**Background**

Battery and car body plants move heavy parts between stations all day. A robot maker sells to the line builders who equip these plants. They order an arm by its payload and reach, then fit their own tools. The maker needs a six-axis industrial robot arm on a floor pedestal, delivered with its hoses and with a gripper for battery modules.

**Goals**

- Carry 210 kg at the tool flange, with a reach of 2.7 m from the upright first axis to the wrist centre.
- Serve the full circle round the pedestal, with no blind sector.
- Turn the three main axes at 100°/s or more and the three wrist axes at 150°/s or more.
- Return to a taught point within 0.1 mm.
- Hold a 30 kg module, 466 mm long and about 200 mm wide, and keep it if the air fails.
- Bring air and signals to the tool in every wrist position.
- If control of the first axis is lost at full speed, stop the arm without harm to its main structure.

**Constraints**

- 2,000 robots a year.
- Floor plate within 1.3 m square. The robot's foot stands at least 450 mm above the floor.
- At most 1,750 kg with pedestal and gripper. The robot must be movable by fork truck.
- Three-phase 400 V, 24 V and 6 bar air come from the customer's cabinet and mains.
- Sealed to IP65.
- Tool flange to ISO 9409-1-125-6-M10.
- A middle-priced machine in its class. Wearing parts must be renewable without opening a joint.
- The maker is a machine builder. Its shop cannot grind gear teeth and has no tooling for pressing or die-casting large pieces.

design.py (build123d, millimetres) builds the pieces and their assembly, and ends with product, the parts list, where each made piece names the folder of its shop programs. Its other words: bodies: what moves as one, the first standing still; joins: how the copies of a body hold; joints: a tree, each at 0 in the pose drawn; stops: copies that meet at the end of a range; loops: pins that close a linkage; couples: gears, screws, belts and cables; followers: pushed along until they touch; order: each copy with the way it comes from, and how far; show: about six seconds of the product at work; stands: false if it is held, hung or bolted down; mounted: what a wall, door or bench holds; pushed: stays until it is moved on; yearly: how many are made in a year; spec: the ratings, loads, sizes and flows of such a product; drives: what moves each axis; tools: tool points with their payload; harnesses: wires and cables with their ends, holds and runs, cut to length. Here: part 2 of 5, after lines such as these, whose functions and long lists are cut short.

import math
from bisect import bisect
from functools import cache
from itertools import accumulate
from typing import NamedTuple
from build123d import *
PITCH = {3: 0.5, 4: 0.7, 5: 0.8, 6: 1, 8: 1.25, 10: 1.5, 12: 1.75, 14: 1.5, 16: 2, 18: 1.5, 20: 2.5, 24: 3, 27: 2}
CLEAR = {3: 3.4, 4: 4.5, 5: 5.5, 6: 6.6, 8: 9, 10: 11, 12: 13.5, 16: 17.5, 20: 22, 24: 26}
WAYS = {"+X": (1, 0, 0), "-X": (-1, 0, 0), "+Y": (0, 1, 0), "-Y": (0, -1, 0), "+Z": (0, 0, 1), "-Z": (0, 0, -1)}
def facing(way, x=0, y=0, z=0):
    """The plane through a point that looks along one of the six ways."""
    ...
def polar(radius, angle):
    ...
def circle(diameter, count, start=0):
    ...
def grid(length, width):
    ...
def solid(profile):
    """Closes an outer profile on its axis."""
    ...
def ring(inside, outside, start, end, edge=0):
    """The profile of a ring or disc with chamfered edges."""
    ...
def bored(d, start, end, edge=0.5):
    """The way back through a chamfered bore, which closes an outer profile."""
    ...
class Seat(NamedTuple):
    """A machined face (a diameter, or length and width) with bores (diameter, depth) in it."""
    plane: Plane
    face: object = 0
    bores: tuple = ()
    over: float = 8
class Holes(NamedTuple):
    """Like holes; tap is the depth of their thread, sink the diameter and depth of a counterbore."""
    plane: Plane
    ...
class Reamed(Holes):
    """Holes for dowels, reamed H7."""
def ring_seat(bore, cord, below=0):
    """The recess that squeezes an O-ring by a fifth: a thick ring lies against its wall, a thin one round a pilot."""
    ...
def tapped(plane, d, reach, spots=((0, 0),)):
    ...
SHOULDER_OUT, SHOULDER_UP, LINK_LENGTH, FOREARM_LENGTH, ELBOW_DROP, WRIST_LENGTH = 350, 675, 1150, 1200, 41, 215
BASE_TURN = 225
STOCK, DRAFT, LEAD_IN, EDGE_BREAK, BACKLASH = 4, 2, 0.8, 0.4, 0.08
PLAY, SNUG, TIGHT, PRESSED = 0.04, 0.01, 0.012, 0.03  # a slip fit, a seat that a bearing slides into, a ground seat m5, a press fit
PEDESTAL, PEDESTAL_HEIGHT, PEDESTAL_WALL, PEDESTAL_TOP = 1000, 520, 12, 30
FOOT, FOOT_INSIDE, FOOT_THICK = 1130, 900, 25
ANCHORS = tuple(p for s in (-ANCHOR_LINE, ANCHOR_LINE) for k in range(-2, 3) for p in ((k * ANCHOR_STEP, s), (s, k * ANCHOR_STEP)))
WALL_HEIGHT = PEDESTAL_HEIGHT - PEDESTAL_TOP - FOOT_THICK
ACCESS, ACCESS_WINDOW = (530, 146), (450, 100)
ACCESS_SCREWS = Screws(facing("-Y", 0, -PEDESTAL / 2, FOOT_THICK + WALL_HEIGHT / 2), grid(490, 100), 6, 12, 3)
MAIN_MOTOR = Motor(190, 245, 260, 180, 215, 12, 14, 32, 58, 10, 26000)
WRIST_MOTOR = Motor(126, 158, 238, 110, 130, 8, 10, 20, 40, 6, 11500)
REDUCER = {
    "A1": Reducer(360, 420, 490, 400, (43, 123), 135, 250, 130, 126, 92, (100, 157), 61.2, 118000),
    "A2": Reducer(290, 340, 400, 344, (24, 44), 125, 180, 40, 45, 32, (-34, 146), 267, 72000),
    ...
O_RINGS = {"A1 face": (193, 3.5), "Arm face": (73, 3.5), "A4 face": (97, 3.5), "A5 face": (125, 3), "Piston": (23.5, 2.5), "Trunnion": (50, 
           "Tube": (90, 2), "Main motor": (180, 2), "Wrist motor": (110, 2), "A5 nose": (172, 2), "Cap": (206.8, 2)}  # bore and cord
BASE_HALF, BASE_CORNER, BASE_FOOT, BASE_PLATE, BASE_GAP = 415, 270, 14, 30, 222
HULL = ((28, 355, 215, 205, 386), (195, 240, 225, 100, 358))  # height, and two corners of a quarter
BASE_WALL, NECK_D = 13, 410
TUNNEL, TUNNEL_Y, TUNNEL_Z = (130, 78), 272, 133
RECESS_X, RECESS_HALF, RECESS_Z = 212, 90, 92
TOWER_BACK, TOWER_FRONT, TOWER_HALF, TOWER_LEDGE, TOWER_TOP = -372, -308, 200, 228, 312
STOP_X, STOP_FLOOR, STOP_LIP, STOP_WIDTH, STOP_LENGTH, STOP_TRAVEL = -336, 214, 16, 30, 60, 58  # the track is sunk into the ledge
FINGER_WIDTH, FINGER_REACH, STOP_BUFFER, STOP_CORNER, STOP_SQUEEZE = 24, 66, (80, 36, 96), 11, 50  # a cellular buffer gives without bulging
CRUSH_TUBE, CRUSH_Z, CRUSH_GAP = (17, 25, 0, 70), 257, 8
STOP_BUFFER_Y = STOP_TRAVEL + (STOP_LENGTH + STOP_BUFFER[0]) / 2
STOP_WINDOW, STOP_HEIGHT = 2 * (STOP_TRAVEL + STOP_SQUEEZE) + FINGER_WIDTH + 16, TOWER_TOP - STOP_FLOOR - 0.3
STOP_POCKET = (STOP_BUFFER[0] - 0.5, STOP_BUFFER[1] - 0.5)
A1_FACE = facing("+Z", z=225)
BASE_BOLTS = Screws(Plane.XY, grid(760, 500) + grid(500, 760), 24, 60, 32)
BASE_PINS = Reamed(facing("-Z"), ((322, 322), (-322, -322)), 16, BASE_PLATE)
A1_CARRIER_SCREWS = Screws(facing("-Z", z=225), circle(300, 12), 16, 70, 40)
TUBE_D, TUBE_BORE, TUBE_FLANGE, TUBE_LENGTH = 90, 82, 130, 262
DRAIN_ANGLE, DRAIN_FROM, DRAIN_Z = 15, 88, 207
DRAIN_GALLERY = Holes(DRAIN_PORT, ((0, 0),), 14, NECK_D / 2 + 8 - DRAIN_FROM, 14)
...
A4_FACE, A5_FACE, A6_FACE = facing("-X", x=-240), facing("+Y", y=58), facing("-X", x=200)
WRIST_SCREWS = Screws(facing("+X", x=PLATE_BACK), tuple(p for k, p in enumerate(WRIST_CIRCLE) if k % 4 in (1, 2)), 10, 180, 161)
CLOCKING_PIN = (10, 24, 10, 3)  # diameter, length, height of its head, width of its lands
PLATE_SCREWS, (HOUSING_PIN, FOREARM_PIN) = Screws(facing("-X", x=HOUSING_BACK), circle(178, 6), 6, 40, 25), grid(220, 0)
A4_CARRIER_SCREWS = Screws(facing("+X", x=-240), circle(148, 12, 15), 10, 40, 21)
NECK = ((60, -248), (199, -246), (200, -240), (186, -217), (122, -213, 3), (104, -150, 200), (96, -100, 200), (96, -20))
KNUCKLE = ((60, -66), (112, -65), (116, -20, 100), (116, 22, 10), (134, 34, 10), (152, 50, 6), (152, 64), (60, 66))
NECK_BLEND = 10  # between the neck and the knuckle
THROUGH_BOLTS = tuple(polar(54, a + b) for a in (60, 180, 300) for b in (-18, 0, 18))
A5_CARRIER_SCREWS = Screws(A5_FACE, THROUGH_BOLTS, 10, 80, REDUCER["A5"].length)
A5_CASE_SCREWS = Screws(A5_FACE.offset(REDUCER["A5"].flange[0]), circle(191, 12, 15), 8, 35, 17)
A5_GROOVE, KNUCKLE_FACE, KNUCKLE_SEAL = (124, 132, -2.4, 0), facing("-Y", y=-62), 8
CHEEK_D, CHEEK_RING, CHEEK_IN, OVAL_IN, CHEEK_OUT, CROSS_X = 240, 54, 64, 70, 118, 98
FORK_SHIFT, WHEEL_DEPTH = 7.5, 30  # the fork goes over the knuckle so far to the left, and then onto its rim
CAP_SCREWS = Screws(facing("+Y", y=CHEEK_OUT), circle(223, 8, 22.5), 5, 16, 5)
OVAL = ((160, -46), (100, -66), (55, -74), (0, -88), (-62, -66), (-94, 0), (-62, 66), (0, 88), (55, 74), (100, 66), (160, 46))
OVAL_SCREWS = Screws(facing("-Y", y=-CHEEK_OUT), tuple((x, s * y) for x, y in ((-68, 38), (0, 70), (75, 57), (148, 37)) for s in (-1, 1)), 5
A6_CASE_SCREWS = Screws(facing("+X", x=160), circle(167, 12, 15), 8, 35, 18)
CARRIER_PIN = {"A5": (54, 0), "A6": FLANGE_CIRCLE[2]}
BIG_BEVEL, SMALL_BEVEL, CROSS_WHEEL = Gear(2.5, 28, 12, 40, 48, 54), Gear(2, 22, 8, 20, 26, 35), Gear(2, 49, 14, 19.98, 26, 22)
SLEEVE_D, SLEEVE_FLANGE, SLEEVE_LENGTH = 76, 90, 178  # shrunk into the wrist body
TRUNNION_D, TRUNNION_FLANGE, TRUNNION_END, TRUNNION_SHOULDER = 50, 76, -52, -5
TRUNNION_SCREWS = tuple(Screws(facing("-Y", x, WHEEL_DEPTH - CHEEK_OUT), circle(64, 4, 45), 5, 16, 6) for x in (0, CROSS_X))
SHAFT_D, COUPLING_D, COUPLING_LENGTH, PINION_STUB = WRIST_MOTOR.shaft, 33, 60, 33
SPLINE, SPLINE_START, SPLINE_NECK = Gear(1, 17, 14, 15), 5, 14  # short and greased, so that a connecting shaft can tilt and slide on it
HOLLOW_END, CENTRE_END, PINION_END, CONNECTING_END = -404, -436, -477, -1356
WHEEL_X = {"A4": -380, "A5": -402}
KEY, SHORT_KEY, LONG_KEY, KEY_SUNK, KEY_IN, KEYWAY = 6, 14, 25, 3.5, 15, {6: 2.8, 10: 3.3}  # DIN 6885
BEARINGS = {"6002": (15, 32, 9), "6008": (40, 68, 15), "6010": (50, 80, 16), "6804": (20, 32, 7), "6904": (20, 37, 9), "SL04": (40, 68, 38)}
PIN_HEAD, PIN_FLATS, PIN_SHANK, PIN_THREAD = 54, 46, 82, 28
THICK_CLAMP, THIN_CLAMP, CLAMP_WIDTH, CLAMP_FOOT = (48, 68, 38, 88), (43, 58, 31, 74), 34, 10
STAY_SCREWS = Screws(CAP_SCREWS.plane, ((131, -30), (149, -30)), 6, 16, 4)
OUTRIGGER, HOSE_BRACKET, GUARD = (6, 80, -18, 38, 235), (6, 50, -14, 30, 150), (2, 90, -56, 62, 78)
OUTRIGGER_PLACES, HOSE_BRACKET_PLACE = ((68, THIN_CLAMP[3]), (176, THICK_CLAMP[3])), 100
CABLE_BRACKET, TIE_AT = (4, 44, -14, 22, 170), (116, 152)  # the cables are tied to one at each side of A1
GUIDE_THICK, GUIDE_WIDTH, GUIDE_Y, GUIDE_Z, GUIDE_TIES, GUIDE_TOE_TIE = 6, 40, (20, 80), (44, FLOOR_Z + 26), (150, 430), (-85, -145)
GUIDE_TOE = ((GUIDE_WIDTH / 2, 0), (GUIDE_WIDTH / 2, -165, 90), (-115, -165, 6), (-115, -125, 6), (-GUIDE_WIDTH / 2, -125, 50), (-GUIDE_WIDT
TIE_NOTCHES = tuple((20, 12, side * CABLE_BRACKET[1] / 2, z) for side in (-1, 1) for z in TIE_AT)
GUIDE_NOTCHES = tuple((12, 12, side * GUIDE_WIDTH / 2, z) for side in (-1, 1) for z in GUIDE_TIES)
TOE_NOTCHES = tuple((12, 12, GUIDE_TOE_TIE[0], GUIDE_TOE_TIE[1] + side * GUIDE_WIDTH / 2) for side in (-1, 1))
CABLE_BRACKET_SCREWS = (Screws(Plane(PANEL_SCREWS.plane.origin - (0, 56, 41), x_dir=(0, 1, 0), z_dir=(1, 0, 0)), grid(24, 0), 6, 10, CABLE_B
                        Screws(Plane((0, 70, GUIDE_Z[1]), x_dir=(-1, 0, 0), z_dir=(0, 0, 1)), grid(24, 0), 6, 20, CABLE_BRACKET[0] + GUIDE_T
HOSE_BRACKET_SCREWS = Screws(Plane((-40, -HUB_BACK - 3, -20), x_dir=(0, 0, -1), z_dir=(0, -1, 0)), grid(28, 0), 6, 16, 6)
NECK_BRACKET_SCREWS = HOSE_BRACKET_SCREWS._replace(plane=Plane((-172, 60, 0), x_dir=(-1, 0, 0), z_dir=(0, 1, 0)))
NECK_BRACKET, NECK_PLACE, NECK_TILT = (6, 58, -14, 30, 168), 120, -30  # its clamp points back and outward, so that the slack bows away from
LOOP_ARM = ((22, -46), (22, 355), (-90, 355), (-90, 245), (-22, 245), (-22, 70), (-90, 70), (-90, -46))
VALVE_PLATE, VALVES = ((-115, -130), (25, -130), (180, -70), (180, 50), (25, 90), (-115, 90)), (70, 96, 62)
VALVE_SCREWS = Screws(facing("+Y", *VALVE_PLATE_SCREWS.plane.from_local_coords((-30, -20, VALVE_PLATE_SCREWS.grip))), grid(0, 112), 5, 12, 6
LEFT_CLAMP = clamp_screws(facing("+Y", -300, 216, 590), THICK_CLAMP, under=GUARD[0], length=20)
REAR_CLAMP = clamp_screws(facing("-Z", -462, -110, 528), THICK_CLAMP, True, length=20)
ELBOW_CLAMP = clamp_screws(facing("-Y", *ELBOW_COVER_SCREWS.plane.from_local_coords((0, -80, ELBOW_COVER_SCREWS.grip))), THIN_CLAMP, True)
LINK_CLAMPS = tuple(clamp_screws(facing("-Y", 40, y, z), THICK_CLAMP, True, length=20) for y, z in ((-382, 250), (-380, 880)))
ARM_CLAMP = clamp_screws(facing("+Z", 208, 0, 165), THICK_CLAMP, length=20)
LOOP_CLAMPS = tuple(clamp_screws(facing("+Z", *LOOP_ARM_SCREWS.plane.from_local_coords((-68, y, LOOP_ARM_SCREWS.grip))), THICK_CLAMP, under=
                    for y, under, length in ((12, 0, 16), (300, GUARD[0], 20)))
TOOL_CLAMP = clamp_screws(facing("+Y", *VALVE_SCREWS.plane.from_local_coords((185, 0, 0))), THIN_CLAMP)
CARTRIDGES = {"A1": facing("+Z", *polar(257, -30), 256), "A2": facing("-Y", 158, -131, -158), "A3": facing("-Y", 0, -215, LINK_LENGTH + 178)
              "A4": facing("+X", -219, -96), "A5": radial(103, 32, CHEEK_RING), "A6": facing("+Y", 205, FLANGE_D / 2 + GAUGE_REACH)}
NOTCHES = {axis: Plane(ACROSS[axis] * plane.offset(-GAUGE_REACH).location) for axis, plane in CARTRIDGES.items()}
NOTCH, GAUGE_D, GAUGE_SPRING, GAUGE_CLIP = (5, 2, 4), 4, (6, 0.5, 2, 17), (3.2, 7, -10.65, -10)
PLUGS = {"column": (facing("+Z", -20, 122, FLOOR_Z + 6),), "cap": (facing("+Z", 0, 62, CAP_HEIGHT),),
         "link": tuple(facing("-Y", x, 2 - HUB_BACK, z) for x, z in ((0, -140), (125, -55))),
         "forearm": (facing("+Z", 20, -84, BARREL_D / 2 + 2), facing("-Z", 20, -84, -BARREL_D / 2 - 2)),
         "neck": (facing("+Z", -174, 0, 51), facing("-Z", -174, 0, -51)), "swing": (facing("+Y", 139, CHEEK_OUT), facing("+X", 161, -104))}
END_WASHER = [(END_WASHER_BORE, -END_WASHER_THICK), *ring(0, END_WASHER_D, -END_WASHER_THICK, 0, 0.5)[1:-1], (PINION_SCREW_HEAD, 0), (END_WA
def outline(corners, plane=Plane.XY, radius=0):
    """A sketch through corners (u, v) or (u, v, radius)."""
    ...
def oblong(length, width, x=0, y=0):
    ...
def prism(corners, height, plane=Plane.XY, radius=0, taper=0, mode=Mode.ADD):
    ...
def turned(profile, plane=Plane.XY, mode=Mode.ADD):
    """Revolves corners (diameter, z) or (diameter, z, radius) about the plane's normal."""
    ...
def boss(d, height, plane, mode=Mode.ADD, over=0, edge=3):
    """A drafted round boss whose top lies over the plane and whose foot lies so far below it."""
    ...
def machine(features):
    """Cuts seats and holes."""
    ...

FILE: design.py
def drill(holes):
    plane, spots, d, depth, tap, sink = holes
    profile = [(d, 0), (d, -tap), (d - PITCH[d], -tap), (d - PITCH[d], -depth)] if 0 < tap < depth else [(d, 0), (d, -depth)]
    if sink:
        profile[:1] = [(sink[0], 0), (sink[0], -sink[1]), (d, -sink[1])]
    cutter = turned(solid(profile), mode=Mode.PRIVATE)
    add([plane * Pos(*spot) * cutter for spot in spots], mode=Mode.SUBTRACT)


def notch(axis):
    mouth, d, depth = NOTCH
    turned(solid([(mouth + 2, 1), (d, (d - mouth) / 2), (d, -depth)]), NOTCHES[axis], Mode.SUBTRACT)


def pin_hole(plane, spot, shank=False):
    """The blind hole for a clocking pin's head, or for its shank."""
    d, length, head, _ = CLOCKING_PIN
    return Reamed(plane, (spot,), d, length - head + 1 if shank else head + 2)


def cartridge_seat(plane, lug, over=8):
    return Seat(plane, 24, over=over), Holes(plane, ((0, 0),), 10, lug, lug)


def section(x, y0, y1, z0, z1, fullness):
    """A full oval across X whose halves lean in from the parting at z = 0."""
    middle, half, edges = (y0 + y1) / 2, (y1 - y0) / 2, []
    for high in (z1, z0):
        lean, fine = min(math.tan(math.radians(DRAFT)) * abs(high), 0.6 * half), []
        for k in range(401):
            across, up = polar(1, 0.45 * k)
            rise = abs(up) ** (2 / fullness) if 0 < k < 400 else 0
            fine.append(Vector(x, middle + (half - lean * rise) * math.copysign(abs(across) ** (2 / fullness), across), high * rise))
        run = [0, *accumulate((b - a).length for a, b in zip(fine, fine[1:]))]
        spots = [(bisect(run, s := run[-1] * k / 12) - 1, s) for k in range(1, 12)]
        points = [fine[0], *(fine[i] + (fine[i + 1] - fine[i]) * ((s - run[i]) / (run[i + 1] - run[i])) for i, s in spots), fine[-1]]
        ways = [Vector(0, -lean, way * high).normalized() * (run[-1] / 12) for way in (1, -1)]
        edges.append(Edge.make_spline(points, ways, parameters=list(range(13)), scale=False))
    return Wire(edges)


def even(rows, count=26):
    """Rows at even steps, on curves through the given ones that never overshoot them."""
    steps = [math.hypot(b[0] - a[0], max(abs(v - u) for u, v in zip(a[1:5], b[1:5]))) for a, b in zip(rows, rows[1:])]
    rates = [[(v - u) / h for u, v in zip(a, b)] for a, b, h in zip(rows, rows[1:], steps)]
    slopes = [rates[0], *([2 * p * q / (p + q) if p * q > 0 else 0 for p, q in zip(a, b)] for a, b in zip(rates, rates[1:])), rates[-1]]
    out = []
    for i in range(count):
        s, k = i * sum(steps) / (count - 1), 0
        while k < len(steps) - 1 and s > steps[k]:
            s, k = s - steps[k], k + 1
        t, h = s / steps[k], steps[k]
        out.append([(1 + 2 * t) * (1 - t) ** 2 * a + t * (1 - t) ** 2 * h * p + t * t * (3 - 2 * t) * b + t * t * (t - 1) * h * q
                    for a, b, p, q in zip(rows[k], rows[k + 1], slopes[k], slopes[k + 1])])
    return out


def lofted(rows, plane):
    return Solid.make_loft([plane * section(*row) for row in even(rows)])


def inside(rows, wall, start, end, count=10):
    """The rows of the room that a wall leaves between two places."""
    fine = even(rows, 400)
    out = []
    for k in range(count):
        x = start + (end - start) * k / (count - 1)
        i = bisect([row[0] for row in fine], x)
        a, b = fine[i - 1], fine[i]
        sides = [a[j] + wall * math.hypot(1, (b[j] - a[j]) / (b[0] - a[0])) * (1 if j % 2 else -1) for j in range(1, 5)]
        out.append((x, *sides, a[5]))
    return out


def pad(seat, depth, pull):
    """The cast pad under a flat seat that lies along the pull: it stands on the parting and is drafted both ways."""
    plane, (length, width) = seat.plane, seat.face
    pull = Vector(WAYS[pull])
    along, across = (length, width) if abs(plane.x_dir.dot(pull)) > 0.5 else (width, length)
    off = plane.origin.dot(pull)
    for way in (1, -1):
        if (reach := way * off + along / 2 - 12) > 0:
            parting = Plane(plane.origin - pull * off, x_dir=plane.z_dir, z_dir=pull * way)
            rise = 2 + (abs(off) + along / 2) * math.tan(math.radians(DRAFT))
            prism(oblong(depth + rise, across - 20, (rise - depth) / 2), reach, parting, 8, DRAFT)


# ---------------------------------------------------------------- castings

BASE_CUTS = (
    *(Seat(facing("-Z", *spot), (210, 210)) for spot in grid(BASE_HALF + BASE_GAP, BASE_HALF + BASE_GAP)),
    BASE_PINS,
    Seat(TUBE_SCREWS.plane, 340, (ring_seat(*O_RINGS["Tube"]), (TUBE_D + 0.2, 50))),
    A1_CARRIER_SCREWS.cleared(A1_CARRIER_SCREWS.plane),
    TUBE_SCREWS.tapped(),
    Holes(A1_FACE, (polar(DRAIN_FROM, DRAIN_ANGLE),), 10, A1_FACE.origin.Z - DRAIN_Z),
    Seat(A1_FACE.offset(4), NECK_D + 20, ((REDUCER["A1"].carrier, 4), ring_seat(*O_RINGS["A1 face"], 4))),
    Seat(STOP_COVER_SCREWS.plane, (90, 2 * TOWER_HALF + 20)),
    Holes(Plane.XY.offset(BASE_PLATE + 1), BASE_BOLTS.spots, CLEAR[24], BASE_PLATE + 1, 0, (48, 3)),
    STOP_COVER_SCREWS.tapped(),
    Seat(NOTCHES["A1"], 32),
)


def octagon(a, b, c, d):
    return [(a, -b), (a, b), (c, d), (-c, d), (-a, b), (-a, -b), (-c, -d), (c, -d)]


def hull(wall, bottom):
    """The base's flared body, or with a wall the room in it."""
    (z0, *low), (z1, *high) = HULL
    levels = [(z, [u + (v - u) * (z - z0) / (z1 - z0) - wall * f for u, v, f in zip(low, high, (1.2, 0.5, 0.6, 1))]) for z in (bottom, z1 - wall)]
    with BuildPart() as body:
        loft([outline(octagon(*sizes), Plane.XY.offset(z), 70 - wall) for z, sizes in levels], ruled=True)
        fillet(body.edges().group_by(Axis.Z)[-1], 18 - wall)
    return body.part


def recess(wall):
    corners = oblong(260, 2 * (RECESS_HALF + wall), RECESS_X + 136 - wall)
    prism(corners, 130, Plane.XY.offset(RECESS_Z - wall), 20 + wall, -3, Mode.SUBTRACT)


def tunnels(wall, reach, mode):
    for side in (-1, 1):
        corners = oblong(TUNNEL[0] + 8 * wall, TUNNEL[1] + 4 * wall, side * (TUNNEL_Y + 3 * wall), TUNNEL_Z + wall)
        prism(corners, 2 * reach, facing("+X", -reach), 14 + wall, mode=mode)


@cache
def base_skin():
    plate = octagon(BASE_HALF, BASE_CORNER, BASE_CORNER, BASE_HALF)
    with BuildPart() as skin:
        prism(plate, BASE_FOOT + STOCK, facing("-Z", z=BASE_FOOT), 50, DRAFT)
        gap = [(-BASE_GAP, -STOCK), (BASE_GAP, -STOCK), (BASE_GAP - 6, BASE_FOOT), (6 - BASE_GAP, BASE_FOOT)]
        for side in (facing("+X", -BASE_HALF - 1), facing("-Y", y=BASE_HALF + 1)):
            prism(gap, 2 * BASE_HALF + 2, side, mode=Mode.SUBTRACT)
        prism(plate, BASE_PLATE - BASE_FOOT, Plane.XY.offset(BASE_FOOT), 50, DRAFT)
        add(hull(0, HULL[0][0]))
        recess(0)
        boss(NECK_D, 40, A1_FACE, over=4 + STOCK)
        boss(24, 40, NOTCHES["A1"], over=3, edge=2)
        prism(oblong(220, 2 * TOWER_HALF + 16, TOWER_BACK + 103), TOWER_LEDGE - 28, Plane.XY.offset(28), 22, DRAFT)
        wall = oblong(TOWER_FRONT - TOWER_BACK - 2, 2 * TOWER_HALF - 4, (TOWER_FRONT + TOWER_BACK) / 2 + 1)
        prism(wall, TOWER_TOP + STOCK - TOWER_LEDGE, Plane.XY.offset(TOWER_LEDGE), 16, DRAFT)
    return skin.part


@cache
def base_room():
    with BuildPart() as room:
        add(hull(BASE_WALL, -STOCK - 2))
        tunnels(BASE_WALL, BASE_HALF, Mode.SUBTRACT)
        recess(BASE_WALL)
        prism(oblong(132, 2 * TOWER_HALF - 26, TOWER_BACK + 90), 206, Plane.XY.offset(-STOCK - 2), 14, 1)
        prism(oblong(*PANEL_WINDOW), 60, PANEL_SEAT.offset(-40), WINDOW_CORNER)
        prism(oblong(*EARTH_LUG[:2], -5, 5), EARTH_LUG[2], BASE_EARTH.plane.offset(-EARTH_LUG[2]), 8, mode=Mode.SUBTRACT)
        prism(oblong(PANEL[0] + 24, PANEL[1] + 20), 14, PANEL_SEAT, 10)
    return room.part


def make_base():
    with BuildPart() as base:
        add(base_skin())
        add(base_room(), mode=Mode.SUBTRACT)
        tunnels(0, BASE_HALF, Mode.SUBTRACT)
        machine((*BASE_CUTS, PANEL_SEAT_THREADS, BASE_EARTH.tapped(), DRAIN_GALLERY))
        notch("A1")
        # the track of the trailing stop and the pockets of its buffers
        with BuildSketch(facing("+Z", STOP_X, 0, STOP_FLOOR)):
            Rectangle(STOP_WIDTH, 2 * STOP_BUFFER_Y)
            with Locations(*grid(0, 2 * STOP_BUFFER_Y)):
                RectangleRounded(*STOP_POCKET, STOP_CORNER, rotation=90)
        extrude(amount=TOWER_TOP - STOP_FLOOR, mode=Mode.SUBTRACT)
        prism(oblong(40, STOP_WINDOW, STOP_X + 20), TOWER_TOP, Plane.XY.offset(STOP_FLOOR + STOP_LIP), mode=Mode.SUBTRACT)
    return base.part


PIN_SEAT = facing("-Y", BAR_X, BAR_END, BAR_Z)
PIN_DEPTH = PIN_SHANK - BEARINGS["SL04"][2] + 2
BOX_SEAT = Seat(BOX_SCREWS.plane, (BOX[0] + 26, BOX[1] + 24), over=22)
REAR_SEAT = Seat(REAR_CLAMP.plane, (60, 136), over=46)
COLUMN_CUTS = (
    Seat(A1_CASE_SCREWS.plane, REDUCER["A1"].rim + 10, ((REDUCER["A1"].body, 14), (REDUCER["A1"].body - 8, GEAR_ROOM), (110, GEAR_ROOM + 12), (TUBE_D + 4, 99)), 16),
    A1_CASE_SCREWS.tapped(),
    DRAIN,
    REAR_SEAT,
    tapped(REAR_CLAMP.plane, REAR_CLAMP.d, COLUMN_WALL, REAR_CLAMP.spots),
    Seat(A1_MOTOR_SCREWS.plane, (210, 210), (ring_seat(*O_RINGS["Main motor"]), (MAIN_MOTOR.pilot, 5), (76, 33))),
    A1_MOTOR_SCREWS.tapped(),
    Seat(PLUGS["column"][0], 42),
    Holes(PLUGS["column"][0], ((0, 0),), 14, 32, 32),
    Seat(CABLE_BRACKET_SCREWS[1].plane, (62, 52)),
    CABLE_BRACKET_SCREWS[1].tapped(),
    BAR_PAD,
    tapped(BAR_PAD.plane, 8, 10, grid(0, 50)),
    Seat(EYE_SEAT, 44),
    tapped(EYE_SEAT, 16, 27),
    Seat(A2_FACE.offset(-CHEEK_Y), 0, ((REDUCER["A2"].carrier, -CHEEK_Y), ring_seat(*O_RINGS["Arm face"], -CHEEK_Y))),
    Seat(PIN_SEAT, 80, ((BEARINGS["SL04"][0], PIN_DEPTH),)),
    tapped(PIN_SEAT.offset(-PIN_DEPTH), 24, PIN_THREAD - 2),
    Seat(facing("-Y", 312, NOTCHES["A2"].origin.Y, 431), (64, 92)),
    Seat(COLUMN_PORT, PORT_D + 24, ((PORT_D, 24),)),
    Seat(OUTRIGGER_SCREWS.plane, (110, 54)),
    OUTRIGGER_SCREWS.tapped(),
    Seat(A2_MOTOR_SCREWS.plane, 290, (ring_seat(*O_RINGS["Main motor"]), (MAIN_MOTOR.pilot, 5), (60, 43))),
    A2_CARRIER_SCREWS.cleared(A2_CARRIER_SCREWS.plane, 18),
    A2_MOTOR_SCREWS.tapped(),
    Seat(LEFT_CLAMP.plane, (104, 140), over=14),
    LEFT_CLAMP.tapped(),
    BOX_SEAT,
    BOX_SCREWS.tapped(),
)


def link_room(wall):
    """What the link arm's hub, ears and lug sweep on the column's right side."""
    face = A2_FACE.offset(-CHEEK_Y - wall)
    with BuildPart() as room:
        turned(solid([(EAR_ROOM + 2 * wall, 0, CHEEK_CORNER), (EAR_ROOM + 30 + 2 * wall, 260)]), face)
        if not wall:
            front, back = REAR_STOP
            prism([polar(180, front), polar(320, front), polar(320, back), polar(180, back)], 99, face.offset(-1), 0, DRAFT, Mode.SUBTRACT)
            turned(solid([(HUB_ROOM, 0), (HUB_ROOM + 10, 130)]), face)
    return room.part


@cache
def column_skin():
    rim = REDUCER["A1"].rim
    with BuildPart() as skin:
        add(lofted(COLUMN_ROWS, Plane.XZ))
        turned(solid([(rim, RING_Z - STOCK), (rim, 402, 30), (rim - 110, 452, 60), (200, 462)]))
        turned(solid([(50, -34), (BAR_D - 10, -22, 14), (BAR_D + 4, 0), (BAR_D - 8, 198, 10), (58, 202), (54, STOCK - BAR_END)]), facing("-Y", BAR_X, 0, BAR_Z))
        boss(BAR_BORE + 26, 124, facing("+Y", BAR_X, 124, BAR_Z))
        add(link_room(0), mode=Mode.SUBTRACT)
        for corners, height in (FRONT_STOP, STOP_RIB):
            prism(corners, height, facing("-Y"), 6, DRAFT)
        boss(PORT_D + 20, 20, COLUMN_PORT, over=3)
        pad(BOX_SEAT, 130, "+Y")
        pad(REAR_SEAT, 50, "+Y")
        pad(BAR_PAD, 40, "+Y")
        prism(oblong(96, 44), 84 + STOCK, OUTRIGGER_SCREWS.plane.offset(-84), 10, DRAFT)
        prism(oblong(160, 62), 88, facing("+Y", -40, 162, 396), 14, DRAFT)
        prism(oblong(56, 116), 80 + STOCK, LEFT_CLAMP.plane.offset(-80), 12, DRAFT)
        turned([(0, STOCK), (276, STOCK), (284, -8), (CHEEK_POCKET - 12, -8, 14), (CHEEK_POCKET + 4, 200), (0, 200)], A2_MOTOR_SCREWS.plane, Mode.SUBTRACT)
        prism(oblong(56, 44, 0, 16), 58, facing("+Y", EYE_SEAT.origin.X, 0, EYE_SEAT.origin.Z), 10, DRAFT)
    return skin.part


@cache
def column_room():
    with BuildPart() as room:
        add(lofted(inside(COLUMN_ROWS, COLUMN_WALL, -425, 562, 28), Plane.XZ))
        prism(oblong(*BOWL, *BOWL_AT), 260, Plane.XY.offset(570), 118)
        prism(oblong(600, 600, -300), 200, facing("-Z", z=FLOOR_Z), mode=Mode.SUBTRACT)
        turned(solid([(REDUCER["A1"].rim - 4, RING_Z), (REDUCER["A1"].rim - 4, FLOOR_Z, 20)]), mode=Mode.SUBTRACT)
        prism(oblong(50, 100, 0, -26), 70, EYE_SEAT.offset(-60), 10, mode=Mode.SUBTRACT)
        turned(ring(0, CHEEK_POCKET + 2 * COLUMN_WALL + 4, -260, 100), A2_FACE, Mode.SUBTRACT)
        add(link_room(CHEEK_WALL), mode=Mode.SUBTRACT)
        prism(RIM_RIB, RIM_RIB_THICK, facing("+X", BOWL_AT[0] + BOWL[0] / 2), mode=Mode.SUBTRACT)
        prism(oblong(204, 204), 20, A1_MOTOR_SCREWS.plane.offset(STOCK - 20), 24, DRAFT, Mode.SUBTRACT)
        boss(34, 10, PLUGS["column"][0], Mode.SUBTRACT, STOCK)
        prism(oblong(50, 32, 0, -3), 40, CABLE_BRACKET_SCREWS[1].plane.offset(STOCK - 40), 8, DRAFT, Mode.SUBTRACT)
        prism(oblong(50, 116), 30, LEFT_CLAMP.plane.offset(-26), 12, mode=Mode.SUBTRACT)
        turned(solid([(BAR_BORE, BAR_END + 70, 10), (BAR_BORE + 8, 190)]), facing("+Y", BAR_X, 0, BAR_Z))
        # the duct from the converter box up into the bowl
        back, front = (ENTRY_PLANE.origin.X + side * ENTRY[0] / 2 for side in (-1, 1))
        curb = ENTRY_PLANE.offset(ENTRY[2] - 40)
        prism(oblong(ENTRY[0] + 2 * ENTRY_CURB + 50, ENTRY[1] + 2 * ENTRY_CURB, -25), 40, curb, ENTRY_CURB, mode=Mode.SUBTRACT)
        prism([(-365, 352), (-248, 352, 30), (-248, 412), (front, 432), (front, 500), (back, 500), (back, 432, 8), (-365, 432)], ENTRY[1], facing("-Y", y=ENTRY[1] / 2))
        for plane in (COLUMN_PORT, AIR_PORT):
            turned(ring(0, PORT_D - 6, -60, 10), plane)
    return room.part


def make_column():
    with BuildPart() as column:
        add(column_skin())
        add(column_room(), mode=Mode.SUBTRACT)
        machine(COLUMN_CUTS)
        notch("A2")
    return column.part


LINK_PLANE = Plane((0, 0, 0), x_dir=(0, 0, 1), z_dir=(1, 0, 0))
LUG_SEAT = facing("-Y", -CRANK, BAR_END)
LINK_SEATS = tuple(Seat(clamp.plane, (62, 136), over=14) for clamp in LINK_CLAMPS)

LINK_CUTS = (
    Seat(A2_CASE_SCREWS.plane, REDUCER["A2"].rim + 14, ((REDUCER["A2"].body, CUP_SEAT),)),
    A2_CASE_SCREWS.tapped(),
    Seat(facing("+Y", 0, A3_FACE_Y + 4, LINK_LENGTH), HEAD_D + 24, ((REDUCER["A3"].carrier, 4), ring_seat(*O_RINGS["Arm face"], 4)), 16),
    Seat(ELBOW_COVER_SCREWS.plane, ELBOW_POCKET - 4, ((210, 22),)),
    A3_CARRIER_SCREWS.cleared(A3_CARRIER_SCREWS.plane),
    ELBOW_COVER_SCREWS.tapped(),
    Seat(LUG_SEAT, PIN_HEAD + 20, ((BEARINGS["SL04"][0], PIN_DEPTH),), 110),
    tapped(LUG_SEAT.offset(-PIN_DEPTH), 24, PIN_THREAD - 2),
    Seat(HOSE_BRACKET_SCREWS.plane, 64),
    HOSE_BRACKET_SCREWS.tapped(),
    Seat(LINK_EARTH.plane, 36),
    LINK_EARTH.tapped(),
    *LINK_SEATS,
    *(clamp.tapped() for clamp in LINK_CLAMPS),
    *(cut for plane in PLUGS["link"] for cut in (Seat(plane, 26), Holes(plane, ((0, 0),), 14, 16, 16))),
    *(cut for axis in ("A2", "A3") for cut in cartridge_seat(CARTRIDGES[axis], 17)),
)


def ear(plane, reach):
    """The lug behind a buffer; it leans back toward its hub."""
    inward = -1 if plane.y_dir.dot(Vector(plane.origin.X, 0, plane.origin.Z)) > 0 else 1
    side = Plane(plane.origin, x_dir=plane.y_dir * inward, z_dir=plane.x_dir * inward)
    prism([(-29, 0, 4), (70, 0), (70, -reach), (40, -reach), (-29, -30, 40)], 58, side.offset(-29))


@cache
def link_skin():
    hub, inner, outer = REDUCER["A2"].rim, *LUG_SIDES
    with BuildPart() as skin:
        add(lofted(LINK_ROWS, LINK_PLANE))
        prism([(*c, 30 if 1 < k < 9 else 0) for k, c in enumerate(ARCH)], 300, facing("-Y", y=8 - HUB_BACK), mode=Mode.SUBTRACT)
        turned(solid([(hub, REDUCER["A2"].flange[1] - STOCK), (hub, HUB_BACK, 22)]), facing("-Y"))
        turned(solid([(LUG_D, inner - 16, 12), (LUG_D, outer, 18)]), facing("-Y", -CRANK))
        for (thickness, corners), x in ((FRONT_WEB, FRONT_LEG), (REAR_WEB, REAR_LEG - REAR_WEB[0])):
            prism(corners, thickness, facing("+X", x))
        turned(solid([(HEAD_D, -4 - STOCK), (HEAD_D, 34, 12), (HEAD_D - 50, 52)]), A3_CARRIER_SCREWS.plane)
        boss(A3_STOP_D - 4, 110, facing("+Y", 0, A3_STOP_Y, LINK_LENGTH - A3_STOP_R), edge=12)
        for axis, turn in (("A2", -45), ("A3", 90)):
            prism([(-30, -38), (30, 0, 16), (-30, 38)], 17 + STOCK, Plane(CARTRIDGES[axis].location * Pos(0, 0, -17) * Rot(0, 0, turn)))
        boss(60, 8, HOSE_BRACKET_SCREWS.plane, over=3)
        for plane in A2_BUFFERS:
            ear(plane, 105)
        for seat in LINK_SEATS:
            pad(seat, 40, "+X")
    return skin.part


@cache
def link_rooms():
    """The long hollow with the elbow pocket, the reducer's room and the fork for the rod eye."""
    with BuildPart() as hollow:
        add(lofted(inside(LINK_ROWS, LINK_WALL, -40, 1075), LINK_PLANE))
        turned(solid([(REDUCER["A2"].rim + 4, 0), (REDUCER["A2"].rim + 4, HUB_BACK + 2, 24)]), facing("-Y"), Mode.SUBTRACT)
        prism([(-300, -100), (REAR_LEG, -100), (REAR_LEG, 40, 30), (-190, 80), (-300, 80)], 400, facing("-Y"), mode=Mode.SUBTRACT)
        prism([(300, -100), (FRONT_LEG, -100), (FRONT_LEG, 80, 100), (190, 200), (300, 200)], 400, facing("-Y"), mode=Mode.SUBTRACT)
        turned(solid(A3_STOP_PAD), facing("-Y", z=LINK_LENGTH - A3_STOP_R), Mode.SUBTRACT)
        prism([(-300, -100), (REAR_LEG, -100), (REAR_LEG, 70, 40), (-205, 215), (-300, 215)], FORK_GAP + 2 * LINK_WALL, facing("-Y", y=BALANCER_Y + FORK_GAP / 2 + LINK_WALL), mode=Mode.SUBTRACT)
        boss(64, 8, HOSE_BRACKET_SCREWS.plane, Mode.SUBTRACT, 3)
        turned(ring(0, HEAD_D + 40, -30, 26), A3_CARRIER_SCREWS.plane, Mode.SUBTRACT)
        for x in (-1, 1):
            prism(oblong(120, 140, 118 * x, -68), 200, A3_CARRIER_SCREWS.plane, 16, mode=Mode.SUBTRACT)
        turned(solid([(ELBOW_POCKET, STOCK), (ELBOW_POCKET + 8, 130)]), ELBOW_COVER_SCREWS.plane)
        prism([(-96, -70), (0, -176, 70), (96, -70)], 100, ELBOW_COVER_SCREWS.plane.offset(30))
    with BuildPart() as cup:
        d, reach = REDUCER["A2"].body, REDUCER["A2"].ends[1] - REDUCER["A2"].flange[1]
        turned(solid([(d - 2 * STOCK, 10), (d - 2 * STOCK, 6 - CUP_SEAT), (d + 2 * CUP_ROOM, -CUP_SEAT), (d + 2 * CUP_ROOM, -reach - CUP_ROOM, CUP_ROOM)]), A2_CASE_SCREWS.plane)
    with BuildPart() as fork:
        prism([(-300, -130), (-128, -130), (-140, 70, 60), (-215, 185), (-300, 185)], FORK_GAP, facing("-Y", y=BALANCER_Y + FORK_GAP / 2))
        boss(54, 14, LUG_SEAT, Mode.SUBTRACT, 3, 1)
    return hollow.part, cup.part, fork.part


def make_link_arm():
    with BuildPart() as link:
        add(link_skin())
        for room in link_rooms():
            add(room, mode=Mode.SUBTRACT)
        machine(LINK_CUTS)
        machine(tapped(plane, 10, 14) for plane in A2_BUFFERS)
    return link.part


FOREARM_SEATS = (Seat(LOOP_ARM_SCREWS.plane, (68, 116)), Seat(ARM_CLAMP.plane, (66, 134)))
WRIST_SEAT = facing("+X", FOREARM_END, 0, -ELBOW_DROP)
FOREARM_CUTS = (
    Seat(NOTCHES["A3"], 50),
    Seat(A3_CASE_SCREWS.plane, BARREL_D - 2, ((REDUCER["A3"].body, 82), (62, 90), (50, 104))),
    A3_CASE_SCREWS.tapped(),
    Seat(A3_MOTOR_SCREWS.plane, 252, (ring_seat(*O_RINGS["Main motor"]), (MAIN_MOTOR.pilot, 5), (56, 30))),
    A3_MOTOR_SCREWS.tapped(),
    Seat(VALVE_PLATE_SCREWS.plane, (HATCH_PAD[0] + 8, HATCH_PAD[1] + 8)),
    VALVE_PLATE_SCREWS.tapped(),
    Seat(facing("-X", FOREARM_BACK, 0, -20), (180, 420), over=12),
    *(Seat(screws.plane, 0, (ring_seat(*O_RINGS["Wrist motor"]), (WRIST_MOTOR.pilot, 5), (60, 30))) for screws in (A4_MOTOR_SCREWS, A5_MOTOR_SCREWS)),
    A4_MOTOR_SCREWS.tapped(),
    A5_MOTOR_SCREWS.tapped(),
    Seat(WRIST_SEAT, WRIST_D + 20, ((FOREARM_BORE, 38),), 12),
    WRIST_SCREWS.tapped(WRIST_SEAT),
    pin_hole(WRIST_SEAT, FOREARM_PIN),
    *(Seat(plane, PORT_D + 24, ((PORT_D, 40),)) for plane in FOREARM_PORTS),
    *FOREARM_SEATS,
    LOOP_ARM_SCREWS.tapped(),
    ARM_CLAMP.tapped(),
    *(Holes(plane, ((0, 0),), 14, 36, 36, (24, 6)) for plane in PLUGS["forearm"]),
)


@cache
def forearm_skin():
    low, high = (plane.origin for plane in A3_BUFFERS)
    angles = [math.degrees(math.atan2(p.Z, p.X)) for p in (low, high)]
    with BuildPart() as skin:
        add(lofted(FOREARM_ROWS, Plane.XZ))
        add(lofted(HAUNCH_ROWS, Plane.XZ))
        turned(solid([(BARREL_D - 60, -30), (BARREL_D + 4, 0), (BARREL_D - 4, STOCK - A3_CASE_SCREWS.plane.origin.Y)]), facing("-Y"))
        boss(284, 70, A3_MOTOR_SCREWS.plane.offset(38), edge=8)
        for angle, inward in zip(angles, (1, -1)):
            prism([polar(160, angle), (*polar(244, angle), 6), (*polar(244, angle + 7 * inward), 12), polar(160, angle + 13 * inward)], 162, facing("-Y"))
        first, last = angles[0] + 4, angles[1] - 4
        prism([polar(160, first), polar(240, first), (*polar(210, sum(angles) / 2), 60), polar(240, last), polar(160, last)], 16, facing("-Y", y=-146))
        prism(oblong(20, 20, 5), 32, Plane(NOTCHES["A3"].location * Pos(0, 0, -29) * Rot(0, 0, 90)), 3)
        for plane in FOREARM_PORTS:
            boss(PORT_D + 20, 32, plane, over=3)
        for seat in FOREARM_SEATS:
            pad(seat, 70, "+Y")
        prism(oblong(*HATCH_PAD), 46 + STOCK, VALVE_PLATE_SCREWS.plane.offset(-46), 14, DRAFT)
        turned(solid([(254, STOCK), (258, 60)]), A3_MOTOR_SCREWS.plane, Mode.SUBTRACT)
        turned(solid([(REDUCER["A3"].body - 12, STOCK - 82, 6), (REDUCER["A3"].body - 6, 10)]), A3_CASE_SCREWS.plane, Mode.SUBTRACT)
    return skin.part


@cache
def forearm_room():
    with BuildPart() as room:
        add(lofted(inside(FOREARM_ROWS, FOREARM_WALL, FOREARM_BACK + 28, FOREARM_END - 34), Plane.XZ))
        add(lofted(inside(HAUNCH_ROWS, FOREARM_WALL + 3, 146, 330), Plane.XZ))
        turned(solid([(BARREL_D - 28, 54, 10), (BARREL_D - 28, 200)]), facing("-Y"), Mode.SUBTRACT)
        turned(solid([(280, 20, 10), (280, 200)]), facing("+Y"), Mode.SUBTRACT)
        for side in (-1, 1):
            turned(ring(0, SHAFT_ROOM, -160, 160), facing("+X", z=side * SHAFT_OFFSET - ELBOW_DROP))
        turned(ring(0, TIE_BAR_D, -120, 120), TIE_BAR, Mode.SUBTRACT)
        prism(oblong(*HATCH), 70, VALVE_PLATE_SCREWS.plane.offset(-60), 30)
        turned(ring(0, FOREARM_BORE - 2 * STOCK, -50, 20), WRIST_SEAT)
        for plane in FOREARM_PORTS:
            turned(ring(0, PORT_D - 6, -50, 10), plane)
    return room.part


def make_forearm():
    with BuildPart() as forearm:
        add(forearm_skin())
        add(forearm_room(), mode=Mode.SUBTRACT)
        machine(FOREARM_CUTS)
        (length, width, radius), (groove, depth) = HATCH_RING, HATCH_GROOVE
        with BuildSketch(VALVE_PLATE_SCREWS.plane):
            RectangleRounded(length + groove, width + groove, radius + groove / 2)
            RectangleRounded(length - groove, width - groove, radius - groove / 2, mode=Mode.SUBTRACT)
        extrude(amount=-depth, mode=Mode.SUBTRACT)
        notch("A3")
        machine(tapped(plane, 10, 14) for plane in A3_BUFFERS)
    return forearm.part


NECK_SEAT = Seat(NECK_BRACKET_SCREWS.plane, (62, 56))
WRIST_BODY_CUTS = (
    Seat(A4_FACE.offset(3), 220, ((REDUCER["A4"].carrier, 3), ring_seat(*O_RINGS["A4 face"], 3), (SLEEVE_FLANGE + 1, 8), (SLEEVE_D, 62)), 12),
    Holes(A4_FACE, A4_CARRIER_SCREWS.spots, CLEAR[10], A4_CARRIER_SCREWS.grip),
    Holes(A4_FACE.offset(3), ((CARTRIDGES["A4"].origin.Y, 0),), 10, 27, 27),
    Seat(A5_FACE.offset(3), 170, ((REDUCER["A5"].carrier, 3),)),
    A5_CARRIER_SCREWS._replace(spots=THROUGH_BOLTS[:3] + THROUGH_BOLTS[6:]).tapped(),
    Holes(A5_FACE, THROUGH_BOLTS[3:6], A5_CARRIER_SCREWS.d, 26, 26),  # these open into the neck, within the same oil
    pin_hole(A5_FACE, CARRIER_PIN["A5"]),
    NECK_SEAT,
    NECK_BRACKET_SCREWS.tapped(),
    Seat(KNUCKLE_FACE, 130, ((BEARINGS["6010"][1] - TIGHT, KNUCKLE_SEAL + BEARINGS["6010"][2]),)),
    *(cut for plane in PLUGS["neck"] for cut in (Seat(plane, 24), Holes(plane, ((0, 0),), 14, 14, 14))),
)
SCREW_FACE = (129, 220, A4_CARRIER_SCREWS.grip, A4_CARRIER_SCREWS.grip + 8)


@cache
def wrist_body_skin():
    with BuildPart() as skin:
        turned(solid(NECK), facing("+X"))
        turned(solid(KNUCKLE), facing("+Y"))
        fillet(skin.edges(Select.NEW), NECK_BLEND)
        pad(NECK_SEAT, 16, "+Z")
        turned([(0, -27), (22, -27), (22, 2), (0, 3)], CARTRIDGES["A4"])
    return skin.part


@cache
def wrist_body_room():
    with BuildPart() as room:
        turned(solid([(SLEEVE_D - 6, -260), (SLEEVE_D - 6, -190), (SLEEVE_D + 3, -184), (SLEEVE_D + 3, -10)]), facing("+X"))
        turned(solid([(72, -75), (72, -38), (82, -32), (82, 75)]), facing("+Y"))
    return room.part


def make_wrist_body():
    with BuildPart() as body:
        add(wrist_body_skin())
        add(wrist_body_room(), mode=Mode.SUBTRACT)
        turned(ring(*SCREW_FACE), A4_CARRIER_SCREWS.plane, Mode.SUBTRACT)
        machine(WRIST_BODY_CUTS)
        turned(ring(*A5_GROOVE), A5_FACE, Mode.SUBTRACT)
        notch("A5")
    return body.part


WHEEL_ROOM = CROSS_WHEEL.module * (CROSS_WHEEL.teeth + 2) + 4
A5_FLOOR, GAUGE_ARM = CHEEK_OUT - A5_CASE_SCREWS.plane.origin.Y, CARTRIDGES["A6"].offset(-10)
SLANTED_THREAD, DRAIN_THREAD = Holes(CARTRIDGES["A5"], ((0, 0),), 10, 18, 18), Holes(PLUGS["swing"][1], ((0, 0),), 14, 12, 12)
SWING_CUTS = (
    Seat(CAP_SCREWS.plane, 400, ((REDUCER["A5"].rim + 2, A5_FLOOR), ring_seat(*O_RINGS["A5 nose"], A5_FLOOR), (REDUCER["A5"].nose, CHEEK_OUT - CHEEK_RING + 1))),
    A5_CASE_SCREWS.tapped(),
    CAP_SCREWS.tapped(),
    STAY_SCREWS.tapped(),
    Seat(CARTRIDGES["A6"], (30, 50), over=12),
    Holes(CARTRIDGES["A6"], ((0, 0),), 10, 10, 10),
    Holes(PLUGS["swing"][0], ((0, 0),), 14, 60, 14),
    Seat(facing("-Y", 33, -CHEEK_OUT), (290, 200)),
    Seat(OVAL_SCREWS.plane, 0, ((WHEEL_ROOM, WHEEL_DEPTH), ring_seat(*O_RINGS["Trunnion"], WHEEL_DEPTH), (TRUNNION_D, CHEEK_OUT - OVAL_IN + 4))),
    Seat(facing("-Y", CROSS_X, -CHEEK_OUT), 0, ((WHEEL_ROOM, WHEEL_DEPTH), (TRUNNION_D, 108))),
    *(screws.tapped() for screws in TRUNNION_SCREWS),
    OVAL_SCREWS.tapped(),
    Holes(TRUNNION_SCREWS[1].plane, ((42, 0),), 6, 29),  # oil passes from the cross wheels to the A6 reducer
    Seat(PLUGS["swing"][1], 24),
    Seat(A6_CASE_SCREWS.plane, REDUCER["A6"].rim + 6, ((REDUCER["A6"].body, 13), (122, 28), (50, 62)), 12),
    A6_CASE_SCREWS.tapped(),
)


def oval(plane, grow=0):
    """The outline of the swing housing's gear case."""
    with BuildSketch(plane) as sketch:
        with BuildLine():
            points = [(x + (grow if x == OVAL[0][0] else grow * x / 94 * (x < 0)), y * (1 + grow / 80)) for x, y in OVAL]
            Spline(points)
            Line(points[-1], points[0])
        make_face()
    return sketch.sketch


def cheek(y, shrink):
    """A section of the swing housing's round cheek, which runs out into the A6 barrel."""
    r = CHEEK_D / 2 - shrink
    with BuildSketch(facing("+Y", y=y)) as sketch:
        with BuildLine():
            back = ThreePointArc(polar(r, 72), (-r, 0), polar(r, -72))
            tips = [(A6_CASE_SCREWS.plane.origin.X + STOCK - shrink / 4, side * (74 - shrink - (y - CHEEK_IN) * 0.6)) for side in (-1, 1)]
            Polyline(back @ 1, *tips, back @ 0)
        make_face()
    return sketch.sketch


@cache
def swing_skin():
    rim, face = REDUCER["A6"].rim, A6_CASE_SCREWS.plane.origin.X
    with BuildPart() as skin:
        loft([cheek(y, shrink) for y, shrink in ((CHEEK_IN, -2), (96, -0.5), (CHEEK_OUT + STOCK, 2.5))])
        loft([oval(facing("-Y", y=-OVAL_IN), 4), oval(facing("-Y", y=-CHEEK_OUT - STOCK), 2)], ruled=True)
        turned(solid([(50, 92), (rim - 20, 127), (rim, 136, 6), (rim, face + STOCK + 1)]), facing("+X"))
        prism([(CROSS_X - 52, 0, 33), (138, -68, 10), (face + 2, -56), (face + 2, 56), (138, 68, 10)], CHEEK_IN + OVAL_IN + 8, facing("-Y", y=CHEEK_IN + 6))
        turned(solid([(REDUCER["A5"].rim + 6, CHEEK_RING, 3), (REDUCER["A5"].rim + 6, CHEEK_IN + 1)]), facing("+Y"))
        turned(ring(0, 24, -16, 3), CARTRIDGES["A5"])
        turned(ring(0, 18, 0, 6), CARTRIDGES["A5"], Mode.SUBTRACT)
        prism([(-50, -24), (9, -11, 8), (9, 11, 8), (-50, 24)], CHEEK_OUT - 2 - GAUGE_ARM.origin.Y, GAUGE_ARM, 0, DRAFT)
        turned(solid([(REDUCER["A5"].nose - 8, 60), (REDUCER["A5"].nose - 6, 85), (REDUCER["A5"].rim - 6, 85), (REDUCER["A5"].rim - 3, 130)]), facing("+Y"), Mode.SUBTRACT)
        turned(solid([(122, 14), (142, 28), (160, 46), (164, 61)]), facing("+Y"), Mode.SUBTRACT)
        prism(oblong(CROSS_X + 70, 34, CROSS_X / 2), 40, OVAL_SCREWS.plane.offset(4 - WHEEL_DEPTH), 16, -DRAFT, Mode.SUBTRACT)
    return skin.part


def make_swing_housing():
    with BuildPart() as swing:
        add(swing_skin())
        machine([*SWING_CUTS, SLANTED_THREAD, DRAIN_THREAD])
    return swing.part


# ---------------------------------------------------------------- cut and bent plates


def plate(corners, thickness, radius=0, holes=(), windows=()):
    """A flat piece. Holes are (diameter, places), windows (corners, radius)."""
    with BuildPart() as part:
        prism(corners, thickness, radius=radius)
        for window, r in windows:
            prism(window, thickness, radius=r, mode=Mode.SUBTRACT)
        for d, spots in holes:
            with Locations(*spots):
                Hole(d / 2)
    return part.part


def through(screws):
    return CLEAR[screws.d], screws.spots


def seen(screws, plane):
    """The places of screws as a piece that lies in another plane has them."""
    return tuple(tuple(plane.to_local_coords(screws.plane.from_local_coords((*spot, 0))))[:2] for spot in screws.spots)


def foot_blank():
    return plate(oblong(FOOT, FOOT), FOOT_THICK, 30, [(CLEAR[20], ANCHORS)], [(oblong(FOOT_INSIDE, FOOT_INSIDE), 40)])


def upper_rim(piece):
    return piece.faces().sort_by(Axis.Z)[-1].outer_wire()


def make_pedestal_foot():
    with BuildPart() as foot:
        add(foot_blank())
        chamfer(upper_rim(foot).edges(), EDGE_BREAK)
    return foot.part


def make_pedestal_wall():
    corners = oblong(PEDESTAL - PEDESTAL_WALL, WALL_HEIGHT, PEDESTAL_WALL / 2)
    return plate(corners, PEDESTAL_WALL, 0, [(ACCESS_SCREWS.d, ACCESS_SCREWS.spots)], [(oblong(*ACCESS_WINDOW), 20)])


TOP_THREADS, TOP_PINS = (seen(holes, Plane.XY.rotated((0, 0, -BASE_TURN))) for holes in (BASE_BOLTS, BASE_PINS))
TOP_PIN_DEPTH = 22  # blind, so that the dowels cannot drop through


def make_pedestal_top():
    with BuildPart() as top:
        prism(oblong(PEDESTAL, PEDESTAL), PEDESTAL_TOP)
        chamfer(upper_rim(top).edges(), EDGE_BREAK)
        with Locations(*TOP_THREADS):
            Hole(BASE_BOLTS.d / 2)
        for spot in TOP_PINS:
            turned([(0, 0), (BASE_PINS.d, 0), (BASE_PINS.d, -TOP_PIN_DEPTH), (0, -TOP_PIN_DEPTH - 0.3 * BASE_PINS.d)], facing("+Z", *spot, PEDESTAL_TOP), Mode.SUBTRACT)
    return top.part


def make_access_plate():
    return plate(oblong(*ACCESS), ACCESS_SCREWS.grip, 14, [through(ACCESS_SCREWS)])


PANEL_THREADS = ((INLET_SCREWS.d, INLET_SCREWS.spots), (18, [DATA_AT]), (14, AIR_AT), (6, seen(CABLE_BRACKET_SCREWS[0], PANEL_SCREWS.plane)))


def make_connector_panel():
    return plate(oblong(*PANEL), PANEL_SCREWS.grip, PANEL_CORNER, [through(PANEL_SCREWS), *PANEL_THREADS], [(oblong(INLET[0] + 2, INLET[1] + 2), 4)])


def make_panel_gasket():
    return plate(oblong(*PANEL), PANEL_GASKET, PANEL_CORNER, [through(PANEL_SCREWS)], [(oblong(*PANEL_WINDOW), WINDOW_CORNER)])


def make_stop_cover():
    return plate(oblong(*STOP_COVER, 16), STOP_COVER_SCREWS.grip, 14, [through(STOP_COVER_SCREWS)])


NOSE_EAR = Plane(NOSE_SCREWS.plane.location.inverse() * CARTRIDGES["A1"].location)
NOSE_CUTS = (Seat(facing("-Z", 196), (116, 380), over=13), *cartridge_seat(NOSE_EAR, 13, 13), NOSE_PINS, Holes(facing("-Z"), NOSE_SCREWS.spots, CLEAR[NOSE_SCREWS.d], NOSE_PINS.depth),
             *(Seat(facing("+Z", *spot, NOSE_SCREWS.grip), 24) for spot in NOSE_SCREWS.spots))


@cache
def nose_skin():
    middle, half, bulb = NOSE_SCREWS.grip / 2, NOSE_WIDTH / 2, NOSE_TIP - NOSE_BULB / 2
    with BuildPart() as side:
        Box(2 * bulb, 400, NOSE_SCREWS.grip + 6)
        with Locations((bulb, 0)):
            Cylinder(NOSE_BULB / 2, 100, rotation=(90, 0, 0))
    inner, outer, lean = REDUCER["A1"].nose + 6, REDUCER["A1"].rim + 8, NOSE_BULB * math.tan(math.radians(DRAFT))
    parting = Plane.XY.offset(middle)
    with BuildPart() as skin:
        turned([(inner, 0), (outer, 0), (outer - lean, NOSE_BULB / 2), (inner + lean, NOSE_BULB / 2)], parting)
        prism([(0, 0), polar(400, -NOSE_ARC), polar(400, NOSE_ARC)], NOSE_BULB, parting, 0, DRAFT, Mode.INTERSECT)
        prism([(236, -44), (266, -half, 20), (NOSE_TIP + 1, -half, 12), (NOSE_TIP + 1, half, 12), (266, half, 20), (236, 44)], NOSE_BULB, parting, 0, DRAFT)
        boss(19, NOSE_BULB / 2, facing("+Z", NOSE_EAR.origin.X, NOSE_EAR.origin.Y, middle + NOSE_BULB / 2))
        mirror(about=parting)
        add(Pos(0, 0, middle) * side.part, mode=Mode.INTERSECT)
    return skin.part


def make_stop_nose():
    with BuildPart() as nose:
        add(nose_skin())
        machine(NOSE_CUTS)
    return nose.part


SLIDER_HALF = STOP_WIDTH / 2 - 0.15
TRAILING_STOP = [(x, side * width / 2, r) for side in (1, -1)
                 for x, width, r in ((-SLIDER_HALF, STOP_LENGTH, 2), (SLIDER_HALF, STOP_LENGTH, 2), (SLIDER_HALF, FINGER_WIDTH, 10.5), (FINGER_REACH, FINGER_WIDTH, 2))[::side]]


def make_trailing_stop():
    with BuildPart() as stop:
        prism(TRAILING_STOP, STOP_HEIGHT)
        prism(oblong(80, 80, SLIDER_HALF + 40), STOP_LIP + 1, mode=Mode.SUBTRACT)
    return stop.part


def make_crush_tube():
    return round_piece(ring(*CRUSH_TUBE))


def make_elbow_cover():
    with BuildPart() as cover:
        turned(ring(0, ELBOW_POCKET - 6, 0, ELBOW_COVER_SCREWS.grip))
        drill(ELBOW_COVER_SCREWS.cleared())
        with Locations(*seen(ELBOW_CLAMP, ELBOW_COVER_SCREWS.plane)):
            Hole(ELBOW_CLAMP.d / 2)
    return cover.part


def make_loop_arm():
    threads = [(clamp.d, seen(clamp, LOOP_ARM_SCREWS.plane)) for clamp in LOOP_CLAMPS]
    return plate(LOOP_ARM, LOOP_ARM_SCREWS.grip, 12, [through(LOOP_ARM_SCREWS), *threads])


def make_valve_plate():
    threads = [(screws.d, seen(screws, VALVE_PLATE_SCREWS.plane)) for screws in (VALVE_SCREWS, TOOL_CLAMP)]
    return plate(VALVE_PLATE, VALVE_PLATE_SCREWS.grip, 16, [through(VALVE_PLATE_SCREWS), *threads])


def make_converter_lid():
    return plate(oblong(*BOX), LID, 7, [through(BOX_SCREWS), (STANDOFF_D, BOARD_HOLES)])


def make_converter_box():
    with BuildPart() as box:
        with BuildSketch():
            RectangleRounded(*BOX, 7)
            RectangleRounded(BOX[0] - 2 * BOX_WALL, BOX[1] - 28, 3, mode=Mode.SUBTRACT)
            RectangleRounded(BOX[0] - 28, BOX[1] - 2 * BOX_WALL, 3, mode=Mode.SUBTRACT)
            with Locations(*BOX_SCREWS.spots):
                Circle(BOX_CHANNEL / 2, mode=Mode.SUBTRACT)
        extrude(amount=BOX_DEPTH)
    return box.part


def make_converter_board():
    return plate(oblong(*BOARD[:2]), BOARD[2], 0, [(3.2, BOARD_HOLES)])


def angle_bracket(bracket, holes, clamps=(), tilt=0):
    """A foot in the XY plane, bent up along X; clamps are (height, screw spacing) on the upright."""
    t, width, toe, heel, height = bracket
    corners = [(toe, 0), (heel, 0, 2.5 * t), (heel, height), (heel - t, height), (heel - t, t, 1.5 * t), (toe, t)]
    with BuildPart() as part:
        prism(corners, width, facing("+X", -width / 2))
        drill(Holes(Plane.XY.offset(t), holes[1], holes[0], t))
        for z, span in clamps:
            drill(Holes(facing("+Y", 0, heel, z), circle(span, 2, 90 + tilt), 6, t))
    return part.part


def make_outrigger():
    return angle_bracket(OUTRIGGER, through(OUTRIGGER_SCREWS), OUTRIGGER_PLACES)


def make_hose_bracket():
    return angle_bracket(HOSE_BRACKET, through(HOSE_BRACKET_SCREWS), [(HOSE_BRACKET_PLACE, THIN_CLAMP[3])])


def make_neck_bracket():
    return angle_bracket(NECK_BRACKET, through(NECK_BRACKET_SCREWS), [(NECK_PLACE, THIN_CLAMP[3])], NECK_TILT)

def make_cable_bracket():
    with BuildPart() as bracket:
        add(angle_bracket(CABLE_BRACKET, through(CABLE_BRACKET_SCREWS[0])))
        for sizes in TIE_NOTCHES:
            prism(oblong(*sizes), CABLE_BRACKET[3], facing("-Y", y=CABLE_BRACKET[3]), 2, mode=Mode.SUBTRACT)
    return bracket.part


def make_cable_guide():
    (face, heel), (low, high), t = GUIDE_Y, GUIDE_Z, GUIDE_THICK
    corners = [(0, low), (face + t, low, 2.5 * t), (face + t, high, 1.5 * t), (heel, high), (heel, high + t), (face, high + t, 2.5 * t), (face, low + t, 1.5 * t), (0, low + t)]
    with BuildPart() as guide:
        prism(corners, GUIDE_WIDTH, facing("+X", -GUIDE_WIDTH / 2))
        prism(GUIDE_TOE, t, facing("+Z", z=low))
        for sizes in TOE_NOTCHES:
            prism(oblong(*sizes), t, facing("+Z", z=low), 2, mode=Mode.SUBTRACT)
        for sizes in GUIDE_NOTCHES:
            prism(oblong(*sizes), t, facing("-Y", y=face + t), 2, mode=Mode.SUBTRACT)
        drill(CABLE_BRACKET_SCREWS[1].cleared(CABLE_BRACKET_SCREWS[1].plane))
    return guide.part


def make_hose_guard():
    return angle_bracket(GUARD, through(LEFT_CLAMP))


# ---------------------------------------------------------------- gears, shafts and turned pieces


def flank(module, teeth, backlash=BACKLASH, head=1):
    """Half a tooth's angle at the root, the base circle, the pitch circle and the tip, each with its radius."""
    pitch = module * teeth / 2
    base, root = pitch * math.cos(math.radians(20)), pitch - 1.25 * module

    def rolled(r):
        angle = math.acos(min(base / r, 1))
        return math.tan(angle) - angle

    half = (math.pi * module / 2 - backlash) / (2 * pitch) + rolled(pitch)
    return [(r, math.degrees(half - rolled(r))) for r in (root, max(base, root), pitch, pitch + head * module)]


def toothed(points, teeth, plane=Plane.XY):
    """A sketch of so many teeth with that flank; the first lies on X."""
    with BuildSketch(plane) as sketch:
        with BuildLine():
            for k in range(teeth):
                up, down = ([polar(r, 360 * k / teeth + side * a) for r, a in points] for side in (-1, 1))
                for side in (up, down):
                    if math.dist(side[0], side[1]) > 1e-6:
                        Line(side[0], side[1])
                    ThreePointArc(*side[1:])
                Line(up[-1], down[-1])
                Line(down[0], polar(points[0][0], 360 * (k + 1) / teeth - points[0][1]))
        make_face()
    return sketch.sketch


def spur_teeth(gear, start=0):
    extrude(toothed(flank(gear.module, gear.teeth), gear.teeth, Plane.XY.offset(start)), gear.width, dir=(0, 0, 1))


def keyway(bore, width=KEY):
    Box(bore / 2 + KEYWAY[width], width, 4000, align=(Align.MIN, Align.CENTER, Align.CENTER), mode=Mode.SUBTRACT)


def key_seat(d, z, length, width=KEY, mode=Mode.SUBTRACT):
    """A key's pocket in a shaft; added, it is the key itself."""
    with BuildSketch(Plane((d / 2 - KEY_SUNK, 0, z), x_dir=(0, 0, 1), z_dir=(1, 0, 0))) as slot:
        SlotOverall(length, width)
    extrude(slot.sketch, KEY, mode=mode)


def hub(gear):
    """A wheel's hub, stepped down at its end to bear on an inner ring or a shoulder only."""
    return [(gear.hub + gear.step, gear.width), (gear.hub + gear.step, gear.length - 1), (gear.hub, gear.length - 1), (gear.hub, gear.length)] if gear.hub else []


def wheel_bore(gear):
    d, depth = gear.recess
    return bored(gear.bore, depth, gear.length or gear.width) + ([(d, depth), (d, 0)] if d else [])


def wheel(gear, key=KEY, cuts=()):
    with BuildPart() as part:
        spur_teeth(gear)
        if gear.hub:
            turned(solid(hub(gear)))
        turned(solid(wheel_bore(gear)), mode=Mode.SUBTRACT)
        if key:
            keyway(gear.bore, key)
        machine(cuts)
    return part.part


A1_WHEEL_HOLES = A1_WHEEL_SCREWS.cleared(sink=A1_WHEEL.width - A1_WHEEL_SCREWS.grip)


def make_a1_pinion():
    return wheel(A1_PINION, MAIN_MOTOR.key)


def make_end_washer():
    return round_piece(END_WASHER)


def make_a1_wheel():
    return wheel(A1_WHEEL, 0, [A1_WHEEL_HOLES])


def make_a4_wheel():
    return wheel(A4_WHEEL)


def make_a5_wheel():
    return wheel(A5_WHEEL)


def make_cross_wheel():
    return wheel(CROSS_WHEEL)


def pinion_shaft_profile(tip=0, start=0):
    """From the spline's end; with a tip diameter, the blanks of the teeth and the spline are in it."""
    back, front, d = HOUSING_BACK - PINION_END, GEAR_FLOOR - PINION_END, BEARINGS["6002"][0]
    teeth = [(26, start), (tip, start), (tip, start + WRIST_PINION.width), (20, start + WRIST_PINION.width)] if tip else [(26, start + 1), (20, start + 1)]
    crest, end = SPLINE.module * (SPLINE.teeth + 2), SPLINE_START + SPLINE.width
    spline = [(crest, SPLINE_START), (crest, end), (SPLINE_NECK, end)] if tip else []
    return [(8, 0), (SPLINE_NECK, SPLINE_START), *spline, (SPLINE_NECK, PINION_STUB - 3), (SHAFT_D - 1, PINION_STUB - 3), (SHAFT_D + TIGHT, PINION_STUB), (SHAFT_D + TIGHT, back), (26, back), *teeth,
            (20, front), (d + TIGHT, front), (d + TIGHT, front + 8), (d - 1, front + 8.5)]


def pinion_start(axis):
    return WHEEL_X[axis] - 1 - PINION_END


def pinion_shaft(axis):
    with BuildPart() as shaft:
        turned(solid(pinion_shaft_profile(0, pinion_start(axis))))
        spur_teeth(WRIST_PINION, pinion_start(axis))
        spur_teeth(SPLINE, SPLINE_START)
    return shaft.part


def make_a4_pinion_shaft():
    return pinion_shaft("A4")


def make_a5_pinion_shaft():
    return pinion_shaft("A5")
